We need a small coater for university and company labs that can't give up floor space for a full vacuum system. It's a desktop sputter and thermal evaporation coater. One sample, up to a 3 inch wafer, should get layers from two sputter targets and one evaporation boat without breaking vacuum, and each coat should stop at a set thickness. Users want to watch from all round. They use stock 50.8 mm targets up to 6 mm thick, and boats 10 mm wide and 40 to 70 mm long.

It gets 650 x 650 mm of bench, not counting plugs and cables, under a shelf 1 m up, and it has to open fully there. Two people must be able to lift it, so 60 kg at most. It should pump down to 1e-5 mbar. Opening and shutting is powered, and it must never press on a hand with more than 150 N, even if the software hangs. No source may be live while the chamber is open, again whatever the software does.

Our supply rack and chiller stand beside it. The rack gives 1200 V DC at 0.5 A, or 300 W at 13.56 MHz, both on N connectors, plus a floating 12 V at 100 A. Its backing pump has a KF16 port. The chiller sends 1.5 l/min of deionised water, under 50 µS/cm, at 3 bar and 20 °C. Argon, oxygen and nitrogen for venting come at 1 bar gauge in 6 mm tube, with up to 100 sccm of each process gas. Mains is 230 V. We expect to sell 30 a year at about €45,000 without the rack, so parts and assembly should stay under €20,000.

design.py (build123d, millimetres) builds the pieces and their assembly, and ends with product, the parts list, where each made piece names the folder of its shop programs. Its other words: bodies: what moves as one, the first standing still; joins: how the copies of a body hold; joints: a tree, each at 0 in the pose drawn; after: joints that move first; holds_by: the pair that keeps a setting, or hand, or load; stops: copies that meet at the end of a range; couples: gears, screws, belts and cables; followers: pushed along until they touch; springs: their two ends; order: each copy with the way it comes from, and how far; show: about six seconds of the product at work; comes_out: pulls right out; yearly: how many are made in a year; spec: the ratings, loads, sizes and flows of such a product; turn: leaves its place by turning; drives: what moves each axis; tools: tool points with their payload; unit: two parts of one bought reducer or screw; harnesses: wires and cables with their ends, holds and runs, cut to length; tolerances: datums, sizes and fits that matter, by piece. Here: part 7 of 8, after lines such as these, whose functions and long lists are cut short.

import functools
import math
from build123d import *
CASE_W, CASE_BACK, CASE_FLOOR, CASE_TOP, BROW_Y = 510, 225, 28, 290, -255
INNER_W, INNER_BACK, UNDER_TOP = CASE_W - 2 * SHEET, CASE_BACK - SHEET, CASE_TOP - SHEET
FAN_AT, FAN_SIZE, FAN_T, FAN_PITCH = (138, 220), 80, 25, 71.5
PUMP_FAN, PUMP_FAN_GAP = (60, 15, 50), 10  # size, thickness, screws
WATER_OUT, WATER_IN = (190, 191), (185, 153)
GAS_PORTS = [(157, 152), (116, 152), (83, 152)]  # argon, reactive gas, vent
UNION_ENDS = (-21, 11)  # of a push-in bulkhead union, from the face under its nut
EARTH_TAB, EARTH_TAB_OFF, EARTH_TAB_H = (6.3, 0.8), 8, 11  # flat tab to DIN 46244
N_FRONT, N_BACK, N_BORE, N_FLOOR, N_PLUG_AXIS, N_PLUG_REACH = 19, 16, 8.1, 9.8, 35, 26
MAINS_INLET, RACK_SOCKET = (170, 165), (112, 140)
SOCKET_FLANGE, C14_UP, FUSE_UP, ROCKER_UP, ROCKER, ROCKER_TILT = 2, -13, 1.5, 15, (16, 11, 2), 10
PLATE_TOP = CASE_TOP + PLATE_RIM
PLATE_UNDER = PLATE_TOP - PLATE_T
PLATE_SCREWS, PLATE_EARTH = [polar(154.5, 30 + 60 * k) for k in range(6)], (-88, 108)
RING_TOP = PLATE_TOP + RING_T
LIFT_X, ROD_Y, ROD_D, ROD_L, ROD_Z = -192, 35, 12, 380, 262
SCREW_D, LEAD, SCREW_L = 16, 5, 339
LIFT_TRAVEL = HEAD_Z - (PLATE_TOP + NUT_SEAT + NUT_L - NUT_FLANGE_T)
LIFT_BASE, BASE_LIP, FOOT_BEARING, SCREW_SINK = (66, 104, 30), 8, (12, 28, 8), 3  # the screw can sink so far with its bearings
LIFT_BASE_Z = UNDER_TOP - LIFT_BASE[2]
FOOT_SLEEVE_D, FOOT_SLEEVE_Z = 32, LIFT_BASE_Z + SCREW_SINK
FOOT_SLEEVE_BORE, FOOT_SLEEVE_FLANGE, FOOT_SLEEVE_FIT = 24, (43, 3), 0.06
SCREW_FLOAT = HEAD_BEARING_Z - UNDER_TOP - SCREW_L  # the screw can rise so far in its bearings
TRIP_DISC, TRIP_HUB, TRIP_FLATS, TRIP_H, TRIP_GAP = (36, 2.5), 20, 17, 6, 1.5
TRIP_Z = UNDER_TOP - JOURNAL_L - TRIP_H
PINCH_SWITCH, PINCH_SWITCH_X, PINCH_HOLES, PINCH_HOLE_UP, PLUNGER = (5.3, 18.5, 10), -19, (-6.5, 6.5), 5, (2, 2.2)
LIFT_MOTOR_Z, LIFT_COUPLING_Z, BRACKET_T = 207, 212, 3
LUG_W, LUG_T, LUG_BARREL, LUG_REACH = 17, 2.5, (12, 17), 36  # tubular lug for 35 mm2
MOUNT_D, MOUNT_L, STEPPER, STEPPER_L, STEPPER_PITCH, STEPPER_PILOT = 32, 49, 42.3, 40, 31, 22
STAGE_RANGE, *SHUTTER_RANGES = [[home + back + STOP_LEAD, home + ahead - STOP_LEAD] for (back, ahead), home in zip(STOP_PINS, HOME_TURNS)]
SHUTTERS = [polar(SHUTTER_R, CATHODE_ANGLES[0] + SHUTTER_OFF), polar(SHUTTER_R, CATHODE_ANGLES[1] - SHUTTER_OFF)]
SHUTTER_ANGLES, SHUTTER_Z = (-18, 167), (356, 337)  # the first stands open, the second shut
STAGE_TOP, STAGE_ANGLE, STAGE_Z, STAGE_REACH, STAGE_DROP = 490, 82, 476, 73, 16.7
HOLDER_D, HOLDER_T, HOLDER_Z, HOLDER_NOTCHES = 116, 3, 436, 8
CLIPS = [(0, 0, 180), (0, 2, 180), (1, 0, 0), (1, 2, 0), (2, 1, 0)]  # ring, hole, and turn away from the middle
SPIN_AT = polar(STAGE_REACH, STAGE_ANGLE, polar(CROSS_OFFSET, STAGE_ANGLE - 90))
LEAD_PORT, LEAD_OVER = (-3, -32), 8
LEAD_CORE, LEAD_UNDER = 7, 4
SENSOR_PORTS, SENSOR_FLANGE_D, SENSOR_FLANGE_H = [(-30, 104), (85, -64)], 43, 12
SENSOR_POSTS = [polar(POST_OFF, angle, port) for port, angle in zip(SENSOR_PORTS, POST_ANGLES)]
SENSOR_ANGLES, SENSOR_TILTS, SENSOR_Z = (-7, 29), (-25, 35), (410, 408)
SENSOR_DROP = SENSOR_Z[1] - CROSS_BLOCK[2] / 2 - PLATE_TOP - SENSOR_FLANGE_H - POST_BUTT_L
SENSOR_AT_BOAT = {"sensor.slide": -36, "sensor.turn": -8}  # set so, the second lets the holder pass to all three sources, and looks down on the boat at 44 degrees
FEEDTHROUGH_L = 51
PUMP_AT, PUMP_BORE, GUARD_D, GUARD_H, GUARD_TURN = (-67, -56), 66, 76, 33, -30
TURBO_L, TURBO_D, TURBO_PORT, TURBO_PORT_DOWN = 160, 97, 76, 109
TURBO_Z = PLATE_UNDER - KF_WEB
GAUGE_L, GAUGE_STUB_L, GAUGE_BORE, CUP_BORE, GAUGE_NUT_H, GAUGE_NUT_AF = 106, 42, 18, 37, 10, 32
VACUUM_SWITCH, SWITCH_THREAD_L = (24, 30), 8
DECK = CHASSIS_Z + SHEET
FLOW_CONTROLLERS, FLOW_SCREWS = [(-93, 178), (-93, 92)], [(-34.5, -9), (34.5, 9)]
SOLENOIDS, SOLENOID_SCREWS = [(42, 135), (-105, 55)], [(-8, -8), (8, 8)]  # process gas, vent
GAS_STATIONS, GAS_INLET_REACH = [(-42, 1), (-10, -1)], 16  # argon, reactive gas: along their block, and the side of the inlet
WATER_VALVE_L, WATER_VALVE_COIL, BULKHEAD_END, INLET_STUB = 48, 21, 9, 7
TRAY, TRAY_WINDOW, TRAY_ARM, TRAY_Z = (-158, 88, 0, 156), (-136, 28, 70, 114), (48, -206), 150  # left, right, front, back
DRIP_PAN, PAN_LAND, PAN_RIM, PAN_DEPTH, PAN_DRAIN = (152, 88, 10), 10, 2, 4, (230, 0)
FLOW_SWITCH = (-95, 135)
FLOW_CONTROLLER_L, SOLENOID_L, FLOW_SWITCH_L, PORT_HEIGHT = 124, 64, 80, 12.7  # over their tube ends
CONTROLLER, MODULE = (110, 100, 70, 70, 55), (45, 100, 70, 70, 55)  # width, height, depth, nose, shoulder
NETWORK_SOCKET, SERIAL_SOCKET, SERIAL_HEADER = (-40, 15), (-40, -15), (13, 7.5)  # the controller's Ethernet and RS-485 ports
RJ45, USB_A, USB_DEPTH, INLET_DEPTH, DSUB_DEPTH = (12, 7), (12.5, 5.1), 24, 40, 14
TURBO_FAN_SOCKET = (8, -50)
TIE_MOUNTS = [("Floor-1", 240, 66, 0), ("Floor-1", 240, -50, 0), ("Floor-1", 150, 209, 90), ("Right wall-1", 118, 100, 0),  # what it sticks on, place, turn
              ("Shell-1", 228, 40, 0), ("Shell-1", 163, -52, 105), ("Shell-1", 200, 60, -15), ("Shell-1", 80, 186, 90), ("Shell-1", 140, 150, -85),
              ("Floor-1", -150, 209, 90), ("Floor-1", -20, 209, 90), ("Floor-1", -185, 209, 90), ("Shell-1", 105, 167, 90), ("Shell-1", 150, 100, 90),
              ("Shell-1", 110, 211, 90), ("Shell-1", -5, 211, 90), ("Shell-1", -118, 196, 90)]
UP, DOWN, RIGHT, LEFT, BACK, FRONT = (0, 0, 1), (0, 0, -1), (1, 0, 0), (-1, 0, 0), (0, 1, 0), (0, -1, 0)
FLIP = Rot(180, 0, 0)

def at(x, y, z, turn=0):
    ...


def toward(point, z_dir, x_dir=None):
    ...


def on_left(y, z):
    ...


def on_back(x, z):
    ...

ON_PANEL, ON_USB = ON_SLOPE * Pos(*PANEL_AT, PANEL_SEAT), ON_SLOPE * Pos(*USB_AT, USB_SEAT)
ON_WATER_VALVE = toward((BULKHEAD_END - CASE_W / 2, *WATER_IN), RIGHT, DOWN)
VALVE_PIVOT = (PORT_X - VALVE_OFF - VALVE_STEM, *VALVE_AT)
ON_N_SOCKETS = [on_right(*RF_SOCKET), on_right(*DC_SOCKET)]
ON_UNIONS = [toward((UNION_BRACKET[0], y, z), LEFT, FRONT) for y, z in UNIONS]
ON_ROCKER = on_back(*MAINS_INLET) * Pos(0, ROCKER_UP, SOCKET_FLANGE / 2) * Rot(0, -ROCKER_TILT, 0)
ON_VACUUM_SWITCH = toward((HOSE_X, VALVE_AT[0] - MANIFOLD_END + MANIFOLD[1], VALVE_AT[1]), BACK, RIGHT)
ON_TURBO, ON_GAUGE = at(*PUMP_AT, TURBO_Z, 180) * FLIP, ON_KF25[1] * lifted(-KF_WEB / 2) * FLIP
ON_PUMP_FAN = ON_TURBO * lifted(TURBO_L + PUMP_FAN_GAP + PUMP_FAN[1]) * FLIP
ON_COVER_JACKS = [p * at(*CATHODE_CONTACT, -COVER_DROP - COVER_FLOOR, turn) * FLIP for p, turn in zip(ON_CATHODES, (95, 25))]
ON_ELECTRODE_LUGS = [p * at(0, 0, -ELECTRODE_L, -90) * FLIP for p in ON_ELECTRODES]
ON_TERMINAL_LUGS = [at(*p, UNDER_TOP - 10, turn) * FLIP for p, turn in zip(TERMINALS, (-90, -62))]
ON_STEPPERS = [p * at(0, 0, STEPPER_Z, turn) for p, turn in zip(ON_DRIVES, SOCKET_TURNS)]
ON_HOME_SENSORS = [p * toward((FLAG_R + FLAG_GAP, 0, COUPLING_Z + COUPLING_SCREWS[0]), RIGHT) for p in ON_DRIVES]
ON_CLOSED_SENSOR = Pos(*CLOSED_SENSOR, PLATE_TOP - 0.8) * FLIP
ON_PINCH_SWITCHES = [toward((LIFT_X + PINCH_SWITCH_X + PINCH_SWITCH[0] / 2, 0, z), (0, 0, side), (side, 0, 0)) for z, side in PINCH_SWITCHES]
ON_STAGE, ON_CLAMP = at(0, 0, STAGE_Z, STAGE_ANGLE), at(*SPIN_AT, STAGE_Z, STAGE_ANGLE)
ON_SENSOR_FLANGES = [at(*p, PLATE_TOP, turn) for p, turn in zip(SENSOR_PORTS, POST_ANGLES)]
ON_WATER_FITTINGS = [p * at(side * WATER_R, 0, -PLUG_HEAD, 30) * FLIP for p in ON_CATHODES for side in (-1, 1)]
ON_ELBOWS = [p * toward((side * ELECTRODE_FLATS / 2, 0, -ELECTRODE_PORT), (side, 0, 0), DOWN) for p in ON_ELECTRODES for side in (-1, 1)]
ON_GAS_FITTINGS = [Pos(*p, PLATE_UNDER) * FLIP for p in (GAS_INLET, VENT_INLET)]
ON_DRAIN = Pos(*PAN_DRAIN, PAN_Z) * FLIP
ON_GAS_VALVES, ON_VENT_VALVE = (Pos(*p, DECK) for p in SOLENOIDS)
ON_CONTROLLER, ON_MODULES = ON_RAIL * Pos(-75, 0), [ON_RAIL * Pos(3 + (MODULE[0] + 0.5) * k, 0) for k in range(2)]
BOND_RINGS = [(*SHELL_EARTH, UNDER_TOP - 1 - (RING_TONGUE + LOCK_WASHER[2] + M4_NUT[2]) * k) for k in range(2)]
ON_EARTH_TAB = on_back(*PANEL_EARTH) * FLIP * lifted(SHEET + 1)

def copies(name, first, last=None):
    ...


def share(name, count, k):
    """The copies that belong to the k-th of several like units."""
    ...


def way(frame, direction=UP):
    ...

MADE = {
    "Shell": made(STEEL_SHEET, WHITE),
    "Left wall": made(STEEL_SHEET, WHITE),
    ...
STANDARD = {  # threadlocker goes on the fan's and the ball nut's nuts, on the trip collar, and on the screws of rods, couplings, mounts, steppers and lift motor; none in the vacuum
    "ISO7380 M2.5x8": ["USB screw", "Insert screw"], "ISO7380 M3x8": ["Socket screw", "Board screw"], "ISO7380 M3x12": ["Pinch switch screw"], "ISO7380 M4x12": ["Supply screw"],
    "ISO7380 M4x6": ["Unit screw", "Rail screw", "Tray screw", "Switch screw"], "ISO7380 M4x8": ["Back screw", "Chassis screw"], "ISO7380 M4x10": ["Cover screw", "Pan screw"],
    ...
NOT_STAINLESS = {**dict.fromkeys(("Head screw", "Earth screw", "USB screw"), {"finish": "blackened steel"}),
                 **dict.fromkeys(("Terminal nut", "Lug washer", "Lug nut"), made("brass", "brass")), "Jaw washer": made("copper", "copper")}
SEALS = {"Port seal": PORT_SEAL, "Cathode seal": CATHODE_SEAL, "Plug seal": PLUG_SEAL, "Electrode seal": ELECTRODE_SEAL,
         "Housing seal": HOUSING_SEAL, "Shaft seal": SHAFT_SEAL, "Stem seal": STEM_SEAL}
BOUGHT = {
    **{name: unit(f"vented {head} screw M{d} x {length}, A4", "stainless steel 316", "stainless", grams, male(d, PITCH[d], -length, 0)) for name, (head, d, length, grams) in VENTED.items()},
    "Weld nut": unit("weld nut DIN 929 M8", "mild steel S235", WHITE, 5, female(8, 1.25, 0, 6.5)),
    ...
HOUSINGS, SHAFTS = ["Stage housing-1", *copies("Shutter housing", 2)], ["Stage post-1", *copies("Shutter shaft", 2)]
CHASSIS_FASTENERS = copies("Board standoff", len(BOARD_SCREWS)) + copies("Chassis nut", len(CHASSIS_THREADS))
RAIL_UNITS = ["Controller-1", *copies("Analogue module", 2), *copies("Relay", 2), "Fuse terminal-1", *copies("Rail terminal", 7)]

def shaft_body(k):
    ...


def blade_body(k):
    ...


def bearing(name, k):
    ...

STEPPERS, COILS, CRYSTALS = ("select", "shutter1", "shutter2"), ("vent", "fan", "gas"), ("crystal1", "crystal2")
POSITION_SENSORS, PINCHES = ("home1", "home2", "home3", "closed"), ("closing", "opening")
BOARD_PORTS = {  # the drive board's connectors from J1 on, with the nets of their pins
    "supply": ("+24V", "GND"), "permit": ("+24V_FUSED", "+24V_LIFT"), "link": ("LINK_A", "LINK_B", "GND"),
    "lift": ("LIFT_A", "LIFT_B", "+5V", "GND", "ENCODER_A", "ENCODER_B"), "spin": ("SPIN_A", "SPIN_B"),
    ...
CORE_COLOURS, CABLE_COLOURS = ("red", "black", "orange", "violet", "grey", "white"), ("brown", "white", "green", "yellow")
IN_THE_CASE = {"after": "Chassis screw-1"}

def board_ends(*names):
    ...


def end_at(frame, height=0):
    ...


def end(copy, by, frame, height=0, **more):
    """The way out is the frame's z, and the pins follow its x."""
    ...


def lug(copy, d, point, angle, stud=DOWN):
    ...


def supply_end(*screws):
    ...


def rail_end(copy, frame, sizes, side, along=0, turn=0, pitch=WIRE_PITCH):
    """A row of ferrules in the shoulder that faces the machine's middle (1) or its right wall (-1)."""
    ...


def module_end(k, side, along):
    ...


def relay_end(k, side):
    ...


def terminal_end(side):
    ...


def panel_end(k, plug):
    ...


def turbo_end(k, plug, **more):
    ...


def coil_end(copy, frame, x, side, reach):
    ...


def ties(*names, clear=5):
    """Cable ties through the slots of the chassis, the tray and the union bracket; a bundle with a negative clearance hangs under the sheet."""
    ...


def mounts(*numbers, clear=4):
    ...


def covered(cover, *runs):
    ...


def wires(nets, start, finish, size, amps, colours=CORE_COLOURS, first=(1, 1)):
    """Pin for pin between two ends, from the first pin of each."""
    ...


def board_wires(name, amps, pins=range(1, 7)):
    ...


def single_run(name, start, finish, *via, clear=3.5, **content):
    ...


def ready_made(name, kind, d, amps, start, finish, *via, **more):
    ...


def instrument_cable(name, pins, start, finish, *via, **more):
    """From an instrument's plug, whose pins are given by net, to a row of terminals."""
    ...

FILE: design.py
POWER = {
    "name": "Power", **IN_THE_CASE,
    "ends": {"minus": supply_end(4, 5), "plus": supply_end(8, 9), "pump": turbo_end(0, "Mini-Fit 2x1"), **board_ends("supply")},
    "holds": ties("supply right", "supply middle", "supply left"),
    "runs": [["minus", 150, [236, -165, 50], [228, -208, 47], "supply right"], ["plus", 85, [222, -198, 52], "supply right"],
             *covered("spiral", ["supply right", 82, "supply middle", 82, "supply left"]),
             *covered("twisted", ["supply left", 100, [-25, -205, 85], "supply port"], ["supply left", 150, [-20, -215, 90], [-40, -190, 128], "pump"])],
    "wires": [[net, f"{rail}.{k}", f"{load}.{pin}", f"AWG16 600 V {colour}", amps] for k, (load, amps) in enumerate((("pump", 4.6), ("supply port", 3)), 1)
              for pin, (net, rail, colour) in enumerate((("+24V", "plus", "red"), ("GND", "minus", "black")), 1)],
}

MOTORS = {
    "name": "Motors", **IN_THE_CASE,
    "ends": {**board_ends(*COILS, *STEPPERS, "lift", *PINCHES, "spin"),
             **{name: end(f"Stepper-{k}", "JST PH 6", frame * toward((STEPPER / 2, 0, 4 - STEPPER_L), RIGHT, BACK), 6, keyed="marked sleeves")
                for k, (name, frame) in enumerate(zip(STEPPERS, ON_STEPPERS), 1)},
             "gas": coil_end("Gas valves-1", ON_GAS_VALVES, GAS_STATIONS[0][0], FRONT, 11), "vent": coil_end("Solenoid valve-1", ON_VENT_VALVE, 0, FRONT, 11),
             **{name: end(f"Pinch switch-{k}", "lead", frame * toward((0, 0, PINCH_SWITCH[2] - 2), BACK, RIGHT), PINCH_SWITCH[1] / 2, pitch=1.6)
                for k, (name, frame) in enumerate(zip(PINCHES, ON_PINCH_SWITCHES), 1)},
             "lift": end("Lift motor-1", "JST PH 6", toward((LIFT_X, 104, LIFT_MOTOR_Z - 16.5), BACK, RIGHT), keyed="marked sleeves"),
             "fan": end("Fan frame-1", "lead", toward((FAN_T - 2 - INNER_W / 2, *FAN_AT), DOWN, BACK), FAN_SIZE / 2, pitch=1.5),
             "spin": end("Feedthrough core-1", "solder", Pos(*LEAD_PORT, PLATE_UNDER) * FLIP, LEAD_UNDER, pitch=3)},
    "holds": {**ties("motors", "motors left", "motors leg", "motors 1", "motors 2", "motors 3", clear=6), **ties("valves", "gas valve", clear=3),
              "motor can": {"tie": "Lift motor-1", "at": [LIFT_X, 70, LIFT_MOTOR_Z - 36], "along": BACK},
              "motor top": {"tie": "Lift motor-1", "at": [LIFT_X, 80, LIFT_MOTOR_Z + 3], "along": BACK},
              "stepper": {"tie": "Stepper-1", "at": end_at(ON_STEPPERS[0] * Pos(-STEPPER / 2 - 2, 0), -10)["at"], "along": UP}},
    "runs": [["vent port", 90, "motors"], ["fan port", 85, "motors"], ["gas port", 75, "motors"], ["spin port", 70, "motors"],
             ["lift port", 65, "motors"], ["closing port", 85, "motors"], ["opening port", 115, "motors"],
             ["shutter1 port", 70, "motors"], ["select port", 80, "motors"], ["shutter2 port", 95, "motors"],
             *covered("spiral", ["motors", 70, "motors left", 90, [-174, -2, 58], "motors leg", 100, [-170, 11, 153], "motors 1", 75.5, "motors 2", 55.5, "motors 3"]),
             *covered("braid", ["motors", 65, "valves"], ["valves", 110, [-75, 5, 70], [-104, 22, 83], "vent"], ["valves", 115, "gas valve", 95, [12, 92, 76], "gas"],
                      ["motors leg", 115, [-186, 26, 159], "motor can"], ["motor can", 95, [-215, 112, 161], "fan"], ["motor can", 95, [-190, 128, 175], "lift"],
                      ["motor can", 105, [-205, 94, 171], [-215, 100, 191], [-203, 98, 209], "motor top", 102, [-204, 44, 240], "closing"], ["motor top", 80, [-204, 44, 224], "opening"],
                      ["motors 1", 105, [-148, 22, 170], [-147, 44, 185], "shutter1"], ["motors 2", 88, [-24, 30, 170], [-20, 46, 183], "select"],
                      ["motors 2", 110, [-12, -2, 163], [6, -20, 179], "stepper", 66, "spin"], ["motors 3", 106, [48, 2, 160], [68, 8, 181], "shutter2"])],
    "wires": [*[wire for name in STEPPERS for wire in board_wires(name, 1.2, (1, 4, 3, 6))], *[wire for name in COILS for wire in board_wires(name, 0.2)],
              *[wire for name in ("lift", *PINCHES) for wire in board_wires(name, 1)], *board_wires("spin", 0.1)],
}

SENSORS = {
    "name": "Sensors", **IN_THE_CASE,
    "ends": {**board_ends(*POSITION_SENSORS, *CRYSTALS),
             **{f"home{k}": end(f"Home sensor-{k}", "lead", frame, 33) for k, frame in enumerate(ON_HOME_SENSORS, 1)},
             "closed": end("Closed sensor-1", "lead", ON_CLOSED_SENSOR, 53),
             **{f"crystal{k}": end(f"SMA feedthrough-{k}", "SMA", frame * FLIP, FEEDTHROUGH_L - SENSOR_FLANGE_H, keyed="marked sleeves") for k, frame in enumerate(ON_SENSOR_FLANGES, 1)}},
    "holds": {**ties("sensors", "sensors left", "sensors leg", "sensors 1", "sensors 2", "sensors 3", clear=6.5), **ties("crystals", "sensors 4", clear=3)},
    "runs": [["home1 port", 100, [-180, -150, 88], "sensors"], ["home2 port", 110, [-181, -160, 88], "sensors"], ["home3 port", 115, [-182, -170, 88], "sensors"],
             ["closed port", 125, [-183, -180, 88], "sensors"], ["crystal1 port", 115, [-178, -216, 92], [-194, -212, 58], "crystals"],
             ["crystal2 port", 140, [-170, -218, 98], [-196, -215, 60], "crystals"], ["crystals", 75, "sensors"],
             *covered("grey braid", ["sensors", 91, "sensors left", 115, [-185, 18, 56], "sensors leg", 95, [-166, 35, 156], "sensors 1", 65.5, "sensors 2", 60.5, "sensors 3"]),
             ["sensors leg", 150, [-164, 24, 180], "closed"], ["sensors 1", 145, [-148, 54, 176], [-154, 59, 219], "home2"],
             ["sensors 2", 145, [-32, 52, 178], [-30, 96, 205], "crystal1"], ["sensors 3", 145, [42, 32, 176], [62, 24, 219], "home1"],
             ["sensors 3", 150, [44, 24, 178], [60, 0, 219], "home3"], ["sensors 3", 90, [46, 33, 161], "sensors 4", 140, [82, -48, 185], "crystal2"]],
    "cables": [*[{"kind": "3x0.14 cable", "d": 3, "from": f"{name} port", "to": name,
                  "cores": [[net, str(k), str(k), colour, 0.02] for k, (net, colour) in enumerate(zip(BOARD_PORTS[name], ("brown", "black", "blue")), 1)]}
                 for name in POSITION_SENSORS],
               *[{"kind": "RG316 coax", "d": 2.5, "from": f"{name} port", "to": name, "amps": 0.01} for name in CRYSTALS]],
}

CONTROL_RAILS = ("+24V_CONTROL", "GND")
CONTROL_SUPPLY = {
    "ends": {"feed": supply_end(7, 6), "terminals": terminal_end(-1), "controller": rail_end("Controller-1", ON_CONTROLLER, CONTROLLER, -1, 15),
             "sources": rail_end("Controller-1", ON_CONTROLLER, CONTROLLER, -1, -35), "rack": end("Rack socket-1", "D-sub 25", on_back(*RACK_SOCKET) * FLIP, DSUB_DEPTH, exit=DOWN),
             **{f"module {k}": module_end(k, -1, 0) for k in (1, 2)}, **{f"coil {k}": relay_end(k, -1) for k in (1, 2)}},
    "holds": {**ties("outer 1", "outer 2", "outer 3", "outer 4"), **mounts(3)},
    "runs": [["feed", 150, [224, -150, 76], [220, -100, 76], "outer 1"], *covered("spiral", ["outer 1", 82, "outer 2"], ["outer 2", 72, "outer 3"], ["outer 3", 62, "outer 4"]),
             ["sources", 140, [205, -58, 128], [212, -76, 80], "outer 1"],
             ["controller", 135, [205, -4, 128], [215, 0, 80], "outer 2"], ["module 1", 130, [205, 60, 126], [215, 68, 80], "outer 3"],
             ["module 2", 130, [205, 105, 126], [215, 120, 80], "outer 3"], ["coil 1", 115, [200, 130, 116], [210, 132, 80], "outer 3"],
             ["coil 2", 120, [200, 137, 116], [210, 138, 80], "outer 3"], ["terminals", 150, [185, 175, 116], [210, 192, 75], "outer 4"],
             *covered("braid", ["rack", 200, [100, 192, 96], [66, 206, 80], [96, 212, 54], "mount 3", 105, [204, 202, 46], "outer 4"])],
    "wires": [["+24V", "feed.1", "terminals.1", "AWG16 600 V red", 1.2], ["GND", "feed.2", "terminals.5", "AWG16 600 V black", 1.2],
              *[[net, f"terminals.{k + 4 * pole}", f"{load}.{pole + 1}", f"0.5 mm2 {CORE_COLOURS[pole]}", 0.4]
                for k, load in enumerate(("controller", "module 1", "module 2"), 2) for pole, net in enumerate(CONTROL_RAILS)],
              *wires(("LIFT_PERMIT", "GND"), "controller", "coil 1", "0.5 mm2", 0.02, ("violet", "black"), (3, 1)),
              *wires(("VACUUM_GOOD", "GND"), "controller", "coil 2", "0.5 mm2", 0.02, ("grey", "black"), (5, 1)),
              *wires(("DC_SET", "DC_READ", "DC_COMMON"), "module 1", "rack", "AWG24", 0.02, CABLE_COLOURS, (3, 1)),
              *wires(("BOAT_SET", "BOAT_READ", "BOAT_COMMON"), "module 2", "rack", "AWG24", 0.02, CABLE_COLOURS, (3, 4)),
              *wires(("BACKING_PUMP", "BACKING_COMMON"), "controller", "rack", "AWG24", 0.02, ("yellow", "grey"), (7, 7)),
              *wires(("RF_SET", "RF_READ", "RF_COMMON", "DC_ON", "RF_ON", "BOAT_ON"), "sources", "rack", "AWG24", 0.02, (*CABLE_COLOURS, "violet", "grey"), (1, 9))],
}

INTERLOCKS = {
    "ends": {**board_ends("permit", "link"), "panel feed": terminal_end(1), "panel": panel_end(0, "pluggable 3.81 2"),
             "reactive gas": coil_end("Gas valves-1", ON_GAS_VALVES, GAS_STATIONS[1][0], RIGHT, 15),
             "water valve": end("Water valve-1", "lead", ON_WATER_VALVE * Pos(0, 22), WATER_VALVE_COIL + 11, pitch=4),
             "link": end("Controller-1", "pluggable 3.81 3", ON_CONTROLLER * Pos(*SERIAL_SOCKET), CONTROLLER[2]),
             "signals": rail_end("Controller-1", ON_CONTROLLER, CONTROLLER, 1, 15), "thermistor": module_end(2, 1, -12.5),
             "water": end("Flow switch-1", "lead", Pos(*FLOW_SWITCH, TRAY_Z), 42, pitch=2), "permit": relay_end(1, 1), "vacuum": relay_end(2, 1),
             "foreline": end("Vacuum switch-1", "lead", ON_VACUUM_SWITCH * toward((0, 0, VACUUM_SWITCH[1] - 6), RIGHT, BACK), VACUUM_SWITCH[0] / 2, pitch=2)},
    "holds": {**ties("inner back", "inner middle", "inner", "inner front", "gap", "front"), **ties("flow switch", "flow switch leg", clear=3), **mounts(10, 11, 12, clear=2)},
    "runs": [["panel feed", 115, [115, 175, 100], [96, 196, 62], "inner back"], ["permit", 130, [108, 148, 120], [94, 156, 70], "inner back"],
             ["vacuum", 120, [110, 152, 116], [97, 158, 70], "inner back"], ["inner back", 82, "inner middle", 82, "inner"],
             *covered("spiral", ["inner", 122, [87, -58, 45], "inner front"], ["inner front", 116, [-10, -85, 45], "gap"]), ["gap", 130, [-26, -205, 45], "front"],
             *covered("twisted", ["mount 3", 90, [104, 207, 40], "inner back"], ["thermistor", 130, [98, 80, 118], [94, 40, 70], "inner"],
                      ["signals", 147, [96, -12, 120], [84, -55, 70], "inner front"], ["permit port", 75, [-32, -156, 76], "gap"],
                      ["panel", 130, [-96, -240, 100], "front"]),
             ["link", 225, [140, -78, 165], [100, -86, 120], [88, -85, 62], "inner front"], ["link port", 150, [-80, -200, 88], [-40, -175, 78], "gap"],
             *covered("sleeve", ["water", 120, [-78, 140, 212], [-58, 146, 175], "flow switch", 120, [22, 160, 156], "flow switch leg",
                                 125, [52, 184, 62], [78, 198, 48], "inner back"],
                      ["water valve", 140, [-204, 208, 138], [-202, 209, 55], "mount 12", 35.2, "mount 10"], ["reactive gas", 85, [74, 122, 72], "inner middle"],
                      ["foreline", 92, "mount 10", 130.2, "mount 11", 138, [76, 209, 38], "inner back"])],
    "cables": [{"kind": "3x0.14 screened cable", "from": "link port", "to": "link",  # A and B are a twisted pair
                "cores": [[net, str(k), str(k), colour, 0.05] for k, (net, colour) in enumerate(zip(BOARD_PORTS["link"], CABLE_COLOURS), 1)]}],
    "wires": [*board_wires("permit", 1), *wires(CONTROL_RAILS, "panel feed", "panel", "0.5 mm2", 0.25),
              *wires(("NTC", "NTC_RETURN"), "water", "thermistor", "AWG24", 0.01, ("white", "grey"), (3, 1)),
              *wires(("FLOW_FEED", "FLOW_GOOD"), "water", "signals", "AWG24", 0.01, ("brown", "green"), (5, 1)),
              *wires(("WATER_ON", "WATER_COMMON"), "signals", "water valve", "AWG24", 0.2, ("violet", "black"), (3, 1)),
              *wires(("REACTIVE_ON", "REACTIVE_COMMON"), "signals", "reactive gas", "AWG24", 0.2, ("yellow", "black"), (5, 1)),
              *[[net, start, finish, "AWG24 orange", 0.05] for net, start, finish in (
                  ("ENABLE_OUT", "rack.24", "foreline.1"), ("ENABLE_SEALED", "foreline.2", "vacuum.1"),
                  ("ENABLE_VACUUM", "vacuum.2", "water.1"), ("ENABLE_BACK", "water.2", "rack.25"))]],
}
CONTROLS = {  # the two branches meet in the plug behind the back panel
    "name": "Controls", **IN_THE_CASE, "cables": INTERLOCKS["cables"],
    **{key: CONTROL_SUPPLY[key] | INTERLOCKS[key] for key in ("ends", "holds")}, **{key: CONTROL_SUPPLY[key] + INTERLOCKS[key] for key in ("runs", "wires")},
}

INSTRUMENT_CABLES = [
    *[instrument_cable(f"Flow controller {k}", {CONTROL_RAILS[0]: 7, "GND": 4, f"FLOW{k}_SET": 3, f"FLOW{k}_READ": 2},
                       end(f"Flow controller-{k}", "D-sub 9", at(*FLOW_CONTROLLERS[k - 1], DECK, 90), 128, keyed="marked sleeves", exit=RIGHT), module_end(3 - k, 1, 7.5), *via, clear=3)
      for k, via in enumerate([(145, [-10, 162, 172], "flow 1", 110, [92, 120, 152]), (150, [5, 100, 172], "flow 2", 105, [100, 86, 151])], 1)],
    instrument_cable("Gauge", {CONTROL_RAILS[0]: 1, "GND": 2, "PRESSURE": 3}, end("Vacuum gauge-1", "RJ45", ON_GAUGE, GAUGE_L), module_end(1, 1, -10),
                     120, "gauge", 166, [20, 20, 100], "gauge cable", 68, holds={**ties("gauge", clear=3), **ties("gauge cable", clear=-3)}),
    instrument_cable("Pump control", {"PUMP_START": 2, "GND": 9, "PUMP_AT_SPEED": 6, "PUMP_FAULT": 7}, turbo_end(1, "D-sub 9", exit=RIGHT),
                     rail_end("Controller-1", ON_CONTROLLER, CONTROLLER, 1, -35), 120, [10, -166, 162], "pump cable", 125, [100, -80, 154], clear=3),
    ready_made("Panel network", "Cat6", 5, 0.05, panel_end(1, "RJ45"), end("Controller-1", "RJ45", ON_CONTROLLER * Pos(*NETWORK_SOCKET), CONTROLLER[2]),
               149, [-20, -218, 125], "network front", 49.5, "network", 142, [110, -94, 176]),
    ready_made("Panel USB", "USB cable", 4, 0.5, panel_end(2, "USB-A"), end("USB socket-1", "USB-B", ON_USB * FLIP, USB_DEPTH), 150, [38, -225, 135]),
    single_run("Pump fan", end("Turbo pump-1", "JST XH 2", ON_TURBO * Pos(*TURBO_FAN_SOCKET), TURBO_L),
               end("Pump fan frame-1", "lead", ON_PUMP_FAN * toward((-18, 0, 2), BACK, RIGHT), PUMP_FAN[0] / 2, pitch=1.5), 42,
               after="Pump fan screw-1", wires=wires(("+24V_PUMP_FAN", "GND"), "a", "b", "AWG26", 0.1)),
]


def fitting(copy, frame, height):
    return {"on": copy, "by": "fitting", **end_at(frame, height)}


def wall_port(copy, place, depth):
    return fitting(copy, on_left(*place) * FLIP, depth)


def deck_ports(copy, place, length, level=DECK):
    """Left and right tube end of a unit on the chassis or the tray."""
    return [fitting(copy, toward((*place, level + PORT_HEIGHT), side), length / 2) for side in (LEFT, RIGHT)]


def hose(name, material, start, end, *via, **more):
    return single_run(name, start, end, *via, cables=[{"kind": f"{material} hose 6x4", "d": 6, "from": "a", "to": "b"}], **more)


CATHODE_PORTS = [fitting(f"Water fitting-{k}", p, 19) for k, p in enumerate(ON_WATER_FITTINGS, 1)]
ELBOW_PORTS = [fitting(f"Water elbow-{k}", p * toward((0, 0, 11), RIGHT), 19) for k, p in enumerate(ON_ELBOWS, 1)]
PLATE_PORTS = [fitting(f"Gas fitting-{k}", p, 19) for k, p in enumerate(ON_GAS_FITTINGS, 1)]
WALL_PORTS = [wall_port(f"Gas bulkhead-{k}", p, -UNION_ENDS[0]) for k, p in enumerate(GAS_PORTS, 1)]
UNION_PORTS = [[fitting(f"Earthing union-{k}", p, UNION_ENDS[1]), fitting(f"Earthing union-{k}", p * FLIP, -UNION_ENDS[0])] for k, p in enumerate(ON_UNIONS, 1)]  # left, right
METER_PORTS = [deck_ports(f"Flow controller-{k}", p, FLOW_CONTROLLER_L) for k, p in enumerate(FLOW_CONTROLLERS, 1)]
VALVE_PORTS = [deck_ports(name, p, SOLENOID_L) for name, p in zip(("Gas valves-1", "Solenoid valve-1"), SOLENOIDS)]
SWITCH_PORTS = deck_ports("Flow switch-1", FLOW_SWITCH, FLOW_SWITCH_L, TRAY_Z)
STATION_PORTS = [fitting("Gas valves-1", ON_GAS_VALVES * toward((x, 0, PORT_HEIGHT), (0, side, 0)), GAS_INLET_REACH) for x, side in GAS_STATIONS]

# Each hose at a cathode is 500 long at least, and ends on earthed stainless steel, so that the idle cathode and the wall's unions stay at earth.
# The water is deionised, under 50 uS/cm, from a closed cooler: 0.15 mA leaks along each hose at 1200 V, and 1.5 mA would on tap water.
HOSES = [
    hose("Water in", "PU", fitting("Water valve-1", ON_WATER_VALVE, WATER_VALVE_L), UNION_PORTS[0][0], 172, [-165, 196, 185], [-158, 198, 250], "mount 17", 95, holds=mounts(17, clear=3.5)),
    hose("Water to cathode 1", "PU", UNION_PORTS[0][1], CATHODE_PORTS[1], 88, "mount 8", 280, [135, 184, 245], [90, 178, 203], [20, 172, 203], "cathode 1 hose", 135, [-35, 75, 200],
         holds={**mounts(8, clear=3.5), **ties("cathode 1 hose", clear=3.5)}),
    hose("Water from cathode 1", "PU", CATHODE_PORTS[0], UNION_PORTS[1][0], 115, [-82, 47, 185], "water left", 64, "water in", 325, [-152, 150, 165], [-165, 150, 215], [-150, 110, 245], [-100, 150, 255]),
    hose("Water to cathode 2", "PU", UNION_PORTS[1][1], CATHODE_PORTS[2], 115, "mount 13", 290, [165, 170, 250], [120, 170, 221], [20, 170, 221], "cathode 2 hose", 115, [0, 95, 205],
         holds={**mounts(13, clear=3.5), **ties("cathode 2 hose", clear=3.5)}),
    hose("Water to electrodes", "PU", CATHODE_PORTS[3], ELBOW_PORTS[1], 195, [55, 80, 203], [85, 100, 205], [115, 103, 255], "mount 14",
         280, [188, 98, 240], [150, 92, 192], [90, 86, 175], [52, 66, 165], "cathode to electrode", 125, [39, -2, 185], holds={**mounts(14, clear=3.5), **ties("cathode to electrode", clear=3.5)}),
    hose("Water between electrodes", "PU", ELBOW_PORTS[0], ELBOW_PORTS[2], 130, [19, -35, 190], "electrodes", 130, [117, -12, 190]),
    hose("Water to flow switch", "PU", ELBOW_PORTS[3], SWITCH_PORTS[1], 150, [114, 30, 188], "water right", 80, "water back", 60),
    hose("Water out", "PU", SWITCH_PORTS[0], wall_port("Water outlet-1", WATER_OUT, 20), 130),
    hose("Drain", "PU", fitting("Water fitting-5", ON_DRAIN, 19), {"by": "open", "at": [*PAN_DRAIN, CASE_FLOOR - 5], "out": UP}, 96),
    hose("Argon in", "PTFE", WALL_PORTS[0], METER_PORTS[0][0], 145, [-193, 166, 102]),
    hose("Reactive gas in", "PTFE", WALL_PORTS[1], METER_PORTS[1][0], 145, [-193, 108, 102]),
    hose("Argon metered", "PTFE", METER_PORTS[0][1], STATION_PORTS[0], 47),
    hose("Reactive gas metered", "PTFE", METER_PORTS[1][1], STATION_PORTS[1], 80),
    hose("Process gas", "PTFE", VALVE_PORTS[0][1], PLATE_PORTS[0], 140, [96, 138, 80], [84, 118, 132], "gas back", 135, "gas middle", 53, "gas front",
         150, [40, -106, 165], [50, -113, 210], clear=-3.5),
    hose("Vent in", "PTFE", WALL_PORTS[2], VALVE_PORTS[1][0], 150, [-188, 68, 102]),
    hose("Vent", "PTFE", VALVE_PORTS[1][1], PLATE_PORTS[1], 95, [-34, 36, 52], "vent", 135, [22, -50, 66], "vent leg", 145),
]


def crimped(copy, lug_copy, stud, frame):
    return end(copy, f"ring M{stud}", frame * toward((0, 0, LUG_BARREL[0] / 2), RIGHT, UP), LUG_REACH, drawn=lug_copy)


def boat_cable(k, *via, **more):
    return single_run(f"Boat cable {k}", crimped(f"Terminal bolt-{3 - k}", f"Terminal lug-{3 - k}", 10, ON_TERMINAL_LUGS[2 - k]),
                      crimped(f"Electrode-{k}", f"Electrode lug-{k}", 6, ON_ELECTRODE_LUGS[k - 1]), *via,
                      wires=[[f"BOAT{k}", "a.1", "b.1", "35 mm2 silicone black", 100]], **more)


def cathode_cable(k, *via, **more):
    """Made up on the bench with its socket and its plug."""
    return ready_made(f"Cathode cable {k}", "RG142 PTFE coax", 5, 2.5, end(f"Cathode socket-{3 - k}", "solder", ON_N_SOCKETS[2 - k] * FLIP, N_BACK),
                      end(f"Cathode plug-{k}", "solder", ON_COVER_JACKS[k - 1] * toward((0, 0, N_PLUG_AXIS), RIGHT), N_PLUG_REACH), *via, **more)


SOURCE_CABLES = [
    boat_cable(1, 127, "mount 5", 125, "mount 6", 124, [95, -55, 248], holds=mounts(5, 6, clear=5.5)),
    boat_cable(2, 57, "mount 7", 88, holds=mounts(7, clear=5.5)),
    cathode_cable(1, 148, "mount 15", 115.5, "mount 16", 185, [-55, 205, 255], [-70, 165, 210], holds=mounts(15, 16, clear=3)),
    cathode_cable(2, 106, [204, 150, 255], "mount 9", 134, holds=mounts(9, clear=3)),
    single_run("Plate earth", lug("Earth stud-3", 4, BOND_RINGS[0], -23), lug("Base plate-1", 4, (*PLATE_EARTH, PLATE_UNDER), 157), 80, [-133, 127, 273],
               wires=[["PE", "a.1", "b.1", "2.5 mm2 green-yellow"]]),
    single_run("Panel earth", lug("Earth stud-3", 4, BOND_RINGS[1], 60), end("Earth tab-1", "spade 6.3", ON_EARTH_TAB * Pos(EARTH_TAB_OFF, 0), EARTH_TAB_H),
               230, [-152, 200, 280], [-145, 216, 250], [-140, 195, 205], [-128, 175, 208], wires=[["PE", "a.1", "b.1", "2.5 mm2 green-yellow"]]),
]

product = {
    "name": "Desktop sputter and thermal evaporation coater",
    "yearly": 30,
    "pieces": {
        **{name: {"folder": name.lower().replace(" ", "_"), **piece} for name, piece in MADE.items()},
        **{name: {"bought": size, **NOT_STAINLESS.get(name, {"finish": "stainless"})} for size, names in STANDARD.items() for name in names},
        **{name: {"bought": f"ORING {bore}x{cord}", "material": "rubber FKM"} for name, (bore, cord) in SEALS.items()},
        **BOUGHT,
    },
    "bodies": {
        "frame": ["Floor-1"],
        "chamber": ["Lift ring-1", "Ring seal-1", "Lift band-1", *copies("Band screw", 10), *copies("Guide bush", 2), *copies("Pinch screw", 4), "Ball nut-1",
                    *copies("Flange screw", 4), *copies("Flange nut", 4), "Glass-1", "Glass guard-1", *copies("Gasket", 2),
                    "Lid-1", *copies("Lid plug", 2), *copies("Stem seal", 3, 4), *copies("Stem nut", 3, 4)],
        "lift screw": ["Lift motor shaft-1", "Lift coupling-1", "Lift coupling screw-1", "Head bearing inner-1"],
        "screw float": ["Ball screw-1", "Trip collar-1", "Float spring-1"],
        "screw foot": ["Bearing sleeve-1", *bearing("Foot", 1), *bearing("Foot", 2)],  # the inner rings turn with the screw
        **{f"pinch plunger {k}": [f"Pinch plunger-{k}"] for k in (1, 2)},
        "stage post": shaft_body(1),
        "stage block": ["Cross block-1", "Post screw-1", "Tilt screw-1"],
        "stage arm": ["Stage rod-1", "Motor clamp-1", "Clamp screw-1", "Lead clip-1", "Lead clip screw-1", "Spin motor screw-1", "Spin motor-1"],
        "holder": ["Spin motor shaft-1", "Holder hub-1", "Holder screw-1", "Sample holder-1", *copies("Sample clip", len(CLIPS)), *copies("Clip screw", len(CLIPS))],
        "shutter 1": shaft_body(2), "blade 1": blade_body(1), "shutter 2": shaft_body(3) + blade_body(2),
        "sensor arm": ["Cross block-3", "Post screw-3", "Tilt screw-3", "Cross rod-2", "Paddle set screw-2", *share("Paddle screw", 2, 2),
                       *[f"{name}-2" for name in ("Sensor paddle", "Sensor body", "Sensor insert", "Insert screw", "Contact spring", "Contact cup", "Crystal",
                                                  "Sensor cap", "SMA jack", "SMA plug")]],
        "valve handle": ["Valve handle-1"],
        "mains rocker": ["Mains rocker-1"],
        "turbo rotor": ["Turbo rotor-1"],
        "fan rotor": ["Fan rotor-1"],
        "pump fan rotor": ["Pump fan rotor-1"],
    },
    "joins": [
        # TIG seams, ground flush; the hatch frames and the feet's nuts are resistance welded, the earth studs and the manifold's bosses stud welded
        *[[wall, other, "weld"] for wall in ("Left wall-1", "Right wall-1") for other in ("Floor-1", "Shell-1")],
        ["Hatch frame-1", "Left wall-1", "weld"], ["Hatch frame-2", "Right wall-1", "weld"],
        *[[name, "Floor-1", "weld"] for name in copies("Weld nut", 4)],
        *[[name, wall, "press"] for k, wall in ((1, "Left wall-1"), (2, "Right wall-1")) for name in share("Clinch nut", 3, k)],
        *[[name, "Floor-1", "press"] for name in copies("Floor standoff", 6)],
        *[[name, "Chassis-1", "press"] for name in CHASSIS_FASTENERS],
        *[[name, f"Hatch frame-{k}", "press"] for k in (1, 2) for name in share("Hatch nut", 5, k)],
        *[[f"Terminal bolt-{k}", f"Terminal insulator-{k}", "press"] for k in (1, 2)],
        ["Earth stud-1", "Floor-1", "weld"], ["Earth stud-2", "Back panel-1", "weld"], ["Earth stud-3", "Shell-1", "weld"],
        *[[name, "Left wall-1", "weld"] for name in copies("Weld boss", 2)],
        *[[f"Tie mount-{k}", wall, "glue"] for k, (wall, *_) in enumerate(TIE_MOUNTS, 1)],
        ["Terminal link-1", "Rail terminal-1", "press"], ["Terminal link-2", "Rail terminal-5", "press"],  # plugged into spring contacts
        *[[f"Foot pad-{k}", f"Foot-{k}", "glue"] for k in range(1, 5)],
        *[[name, "Fascia-1", "glue"] for name in copies("Fascia batten", 3)],
        *[[name, "Touch panel-1", "clamp"] for name in copies("Panel clamp", 4)],
        *[[name, "DIN rail-1", "snap"] for name in RAIL_UNITS + copies("Rail end stop", 2)],
        ["Hole plug-1", "Shell-1", "snap"], ["Touch screen-1", "Touch panel-1", "glue"],
        ["Ring seal-1", "Lift ring-1", "press"], *[[name, "Glass-1", "press"] for name in copies("Gasket", 2)],  # stretched on by hand
        *[[name, f"Motor mount-{k}", "press"] for k in (1, 2, 3) for name in share("Stop pin", 2, k)],
        *[[f"Contact cup-{k}", f"Sensor insert-{k}", "snap"] for k in (1, 2)],
        *[[f"{upper}-{k}", f"{lower}-{k}", "rests"] for k in (1, 2)  # the magnets draw the keeper into the paste through the copper face
          for upper, lower in (("Target keeper", "Thermal paste"), ("Thermal paste", "Cathode body"))],
        ["Holder hub-1", "Sample holder-1", "weld"], ["Pump guard-1", "Base plate-1", "rests"], ["Guard mesh-1", "Pump guard-1", "snap"],
        ["Gauge cup-1", "Base plate-1", "rests"], ["Gauge mesh-1", "Gauge cup-1", "snap"],
        *[join for k in (1, 2) for join in (
            [f"Anode ring-{k}", "Base plate-1", "press"], [f"Ring magnet-{k}", f"Yoke-{k}", "magnet"], [f"Centre magnet-{k}", f"Yoke-{k}", "magnet"],
            [f"Target-{k}", f"Target keeper-{k}", "glue"], [f"Hose bush-{k}", f"Cathode cover-{k}", "rests"], [f"Foot bearing outer-{k}", "Bearing sleeve-1", "press"],
            [f"Guide bush-{k}", "Lift ring-1", "clamp"], [f"Guide bush-{k}", "Lift band-1", "clamp"], ["Head block-1", f"Guide rod-{k}", "clamp"])],
        *[[name, seat, "press"] for k, seat in enumerate(HOUSINGS, 1) for name in share("Shaft bearing outer", 2, k)],
        *[[f"Shaft clip-{k}", shaft, "snap"] for k, shaft in enumerate(SHAFTS, 1)],
        ["Head bearing outer-1", "Head block-1", "press"],
        ["Gasket-1", "Lift ring-1", "rests"], ["Lid-1", "Gasket-2", "rests"], ["Glass guard-1", "Lift ring-1", "rests"],
    ],
    # Sensor 1, both sensors' tilt and reach, the stage's reach, the shutters' height, the shields, the boat's jaws and the feet are set too, but drawn fast
    "joints": [
        {"name": "lift", "type": "slide", "on": "frame", "moves": "chamber", "at": [LIFT_X, 0, RING_TOP], "axis": UP, "range": [0, LIFT_TRAVEL]},
        {"name": "lift screw", "type": "hinge", "on": "frame", "moves": "lift screw", "at": [LIFT_X, 0, UNDER_TOP], "axis": UP},
        {"name": "screw float", "type": "slide", "on": "lift screw", "moves": "screw float", "at": [LIFT_X, 0, UNDER_TOP], "axis": UP, "range": [-SCREW_SINK, SCREW_FLOAT]},
        {"name": "screw foot", "type": "slide", "on": "frame", "moves": "screw foot", "at": [LIFT_X, 0, UNDER_TOP], "axis": UP, "range": [-SCREW_SINK, 0]},
        *[{"name": f"pinch switch {k}", "type": "slide", "on": "frame", "moves": f"pinch plunger {k}", "at": list(frame.position), "axis": way(frame), "range": [0, PLUNGER[1]]}
          for k, frame in enumerate(ON_PINCH_SWITCHES, 1)],
        {"name": "sensor", "type": "turn-slide", "on": "frame", "moves": "sensor arm", "at": [*SENSOR_POSTS[1], SENSOR_Z[1]], "axis": UP,
         "range": {"slide": [-SENSOR_DROP, 5], "turn": [-70, 24]},  # either way it turns until it nears the glass
         "holds_by": ["Post screw-3", "Sensor post-2"], "comes_out": True},
        {"name": "source select", "type": "hinge", "on": "frame", "moves": "stage post", "at": [0, 0, PLATE_TOP], "axis": UP, "range": STAGE_RANGE,
         "after": SENSOR_AT_BOAT},  # only the swing past -45, toward the boat, needs the sensor lowered
        {"name": "stage height", "type": "slide", "on": "stage post", "moves": "stage block", "at": [0, 0, STAGE_Z], "axis": UP, "range": [-STAGE_DROP, 10],
         "holds_by": ["Post screw-1", "Stage post-1"], "comes_out": True},
        {"name": "stage tilt", "type": "hinge", "on": "stage block", "moves": "stage arm", "at": [*SPIN_AT, STAGE_Z], "axis": way(ON_STAGE, RIGHT), "range": [-15, 45],
         "holds_by": ["Tilt screw-1", "Stage rod-1"]},  # beyond 15 degrees, or 30 when fully raised, it is set over its source and stays there
        {"name": "spin", "type": "hinge", "on": "stage arm", "moves": "holder", "at": [*SPIN_AT, HOLDER_Z], "axis": UP},
        *[{"name": f"shutter {k}", "type": "hinge", "on": "frame", "moves": f"shutter {k}", "at": [*place, PLATE_TOP], "axis": UP, "range": swing}
          for k, (place, swing) in enumerate(zip(SHUTTERS, SHUTTER_RANGES), 1)],
        {"name": "blade 1", "type": "turn-slide", "on": "shutter 1", "moves": "blade 1", "at": [*SHUTTERS[0], SHUTTER_Z[0]], "axis": UP, "range": {"slide": [-29, 20], "turn": [-110, 146]},
         "holds_by": ["Hub screw-1", "Shutter shaft-1"], "comes_out": True, "after": {"lift": 186}},  # with the chamber up, the blade is swung out over the rim by hand
        {"name": "valve", "type": "hinge", "on": "frame", "moves": "valve handle", "at": VALVE_PIVOT, "axis": UP, "range": [0, 90], "holds_by": ["Valve handle-1", "Valve body-1"]},

        {"name": "mains switch", "type": "hinge", "on": "frame", "moves": "mains rocker", "at": list(ON_ROCKER.position), "axis": UP, "range": [0, 2 * ROCKER_TILT],
         "holds_by": ["Mains rocker-1", "Mains inlet-1"]},
        {"name": "turbo", "type": "hinge", "on": "frame", "moves": "turbo rotor", "at": [*PUMP_AT, TURBO_Z], "axis": UP},
        {"name": "fan", "type": "hinge", "on": "frame", "moves": "fan rotor", "at": [-INNER_W / 2, *FAN_AT], "axis": RIGHT},
        {"name": "pump fan", "type": "hinge", "on": "frame", "moves": "pump fan rotor", "at": list(ON_PUMP_FAN.position), "axis": UP},
    ],
    "stops": [
        {"joint": "lift", "at": 0, "between": ["Lift ring-1", "Base plate-1"]},
        {"joint": "lift", "at": LIFT_TRAVEL, "between": ["Ball nut-1", "Head block-1"]},
        {"joint": "screw float", "at": -SCREW_SINK, "between": ["Ball screw-1", "Foot bearing inner-2"]},
        {"joint": "screw float", "at": SCREW_FLOAT, "between": ["Ball screw-1", "Head bearing inner-1"]},
        {"joint": "screw foot", "at": -SCREW_SINK, "between": ["Bearing sleeve-1", "Lift base-1"]},
        {"joint": "screw foot", "at": 0, "between": ["Bearing sleeve-1", "Shell-1"]},
        *[{"joint": joint, "at": turn, "between": [f"Flag screw-{k}", pin]}
          for k, (joint, swing) in enumerate(zip(("source select", "shutter 1", "shutter 2"), (STAGE_RANGE, *SHUTTER_RANGES)), 1) for turn, pin in zip(swing, share("Stop pin", 2, k))],
        {"joint": "stage height", "at": -STAGE_DROP, "between": ["Sample holder-1", "Sensor paddle-1"]},  # no made stop: it goes with how sensor 1 is set
        {"joint": "sensor.slide", "at": -SENSOR_DROP, "between": ["Cross block-3", "Sensor post-2"]},
        *[{"joint": "valve", "at": turn, "between": ["Valve handle-1", "Valve body-1"]} for turn in (0, 90)],
        *[{"joint": "mains switch", "at": turn, "between": ["Mains rocker-1", "Mains inlet-1"]} for turn in (0, 2 * ROCKER_TILT)],
    ],
    "couples": [{"follows": "lift screw", "drive": "lift", "ratio": -360 / LEAD, "between": ["Ball screw-1", "Ball nut-1"], "unit": True}],
    "followers": [{"joint": "screw foot", "between": ["Foot bearing inner-2", "Ball screw-1"], "toward": 1},
                  *[{"joint": f"pinch switch {k}", "between": [f"Pinch plunger-{k}", "Trip collar-1"], "toward": -1} for k in (1, 2)]],
    "springs": [{"copy": "Float spring-1", "from": ["screw float", [LIFT_X, 0, TRIP_Z + TRIP_H]], "to": ["screw foot", [LIFT_X, 0, FOOT_SLEEVE_Z]]},
                {"copy": "Load spring-1", "from": ["frame", [LIFT_X, 0, LIFT_BASE_Z + BASE_LIP]], "to": ["screw foot", [LIFT_X, 0, UNDER_TOP - FOOT_SLEEVE_FLANGE[1]]]}],
    "drives": [
        # 0.35 N m on a 5 mm lead at 90 %, against 80 N of weight and 20 N at most of friction in the ball bushes and their seals; the self-locking worm is its brake.
        # While the pinch switches work, the screw pulls and pushes only through its two springs: the ring closes with 127 N at most, and the vacuum seats it with the screw afloat;
        # it rises against a hand or the head block with 70 N at most, or 140 N without glass, guard and lid.
        {"joint": "lift", "by": ["Lift motor-1", "Lift motor shaft-1"], "rated": 390, "peak": 600, "speed": 16, "brake": True},
        *[{"joint": joint, "by": [f"Stepper-{k}", f"Stepper shaft-{k}"], "rated": 0.3, "peak": 0.42, "speed": speed, "brake": False}
          for k, (joint, speed) in enumerate((("source select", 45), ("shutter 1", 180), ("shutter 2", 180)), 1)],
        {"joint": "spin", "by": ["Spin motor-1", "Spin motor shaft-1"], "rated": 0.1, "peak": 0.15, "speed": 72, "brake": False},
        {"joint": "turbo", "by": ["Turbo pump-1", "Turbo rotor-1"], "rated": 0.008, "peak": 0.011, "speed": 540000, "brake": False},
        {"joint": "fan", "by": ["Fan frame-1", "Fan rotor-1"], "rated": 0.004, "peak": 0.006, "speed": 18000, "brake": False},
        {"joint": "pump fan", "by": ["Pump fan frame-1", "Pump fan rotor-1"], "rated": 0.002, "peak": 0.003, "speed": 27000, "brake": False},
    ],
    "tools": [{"on": "Sample holder-1", "at": [*SPIN_AT, HOLDER_Z], "payload_kg": 0.1}],
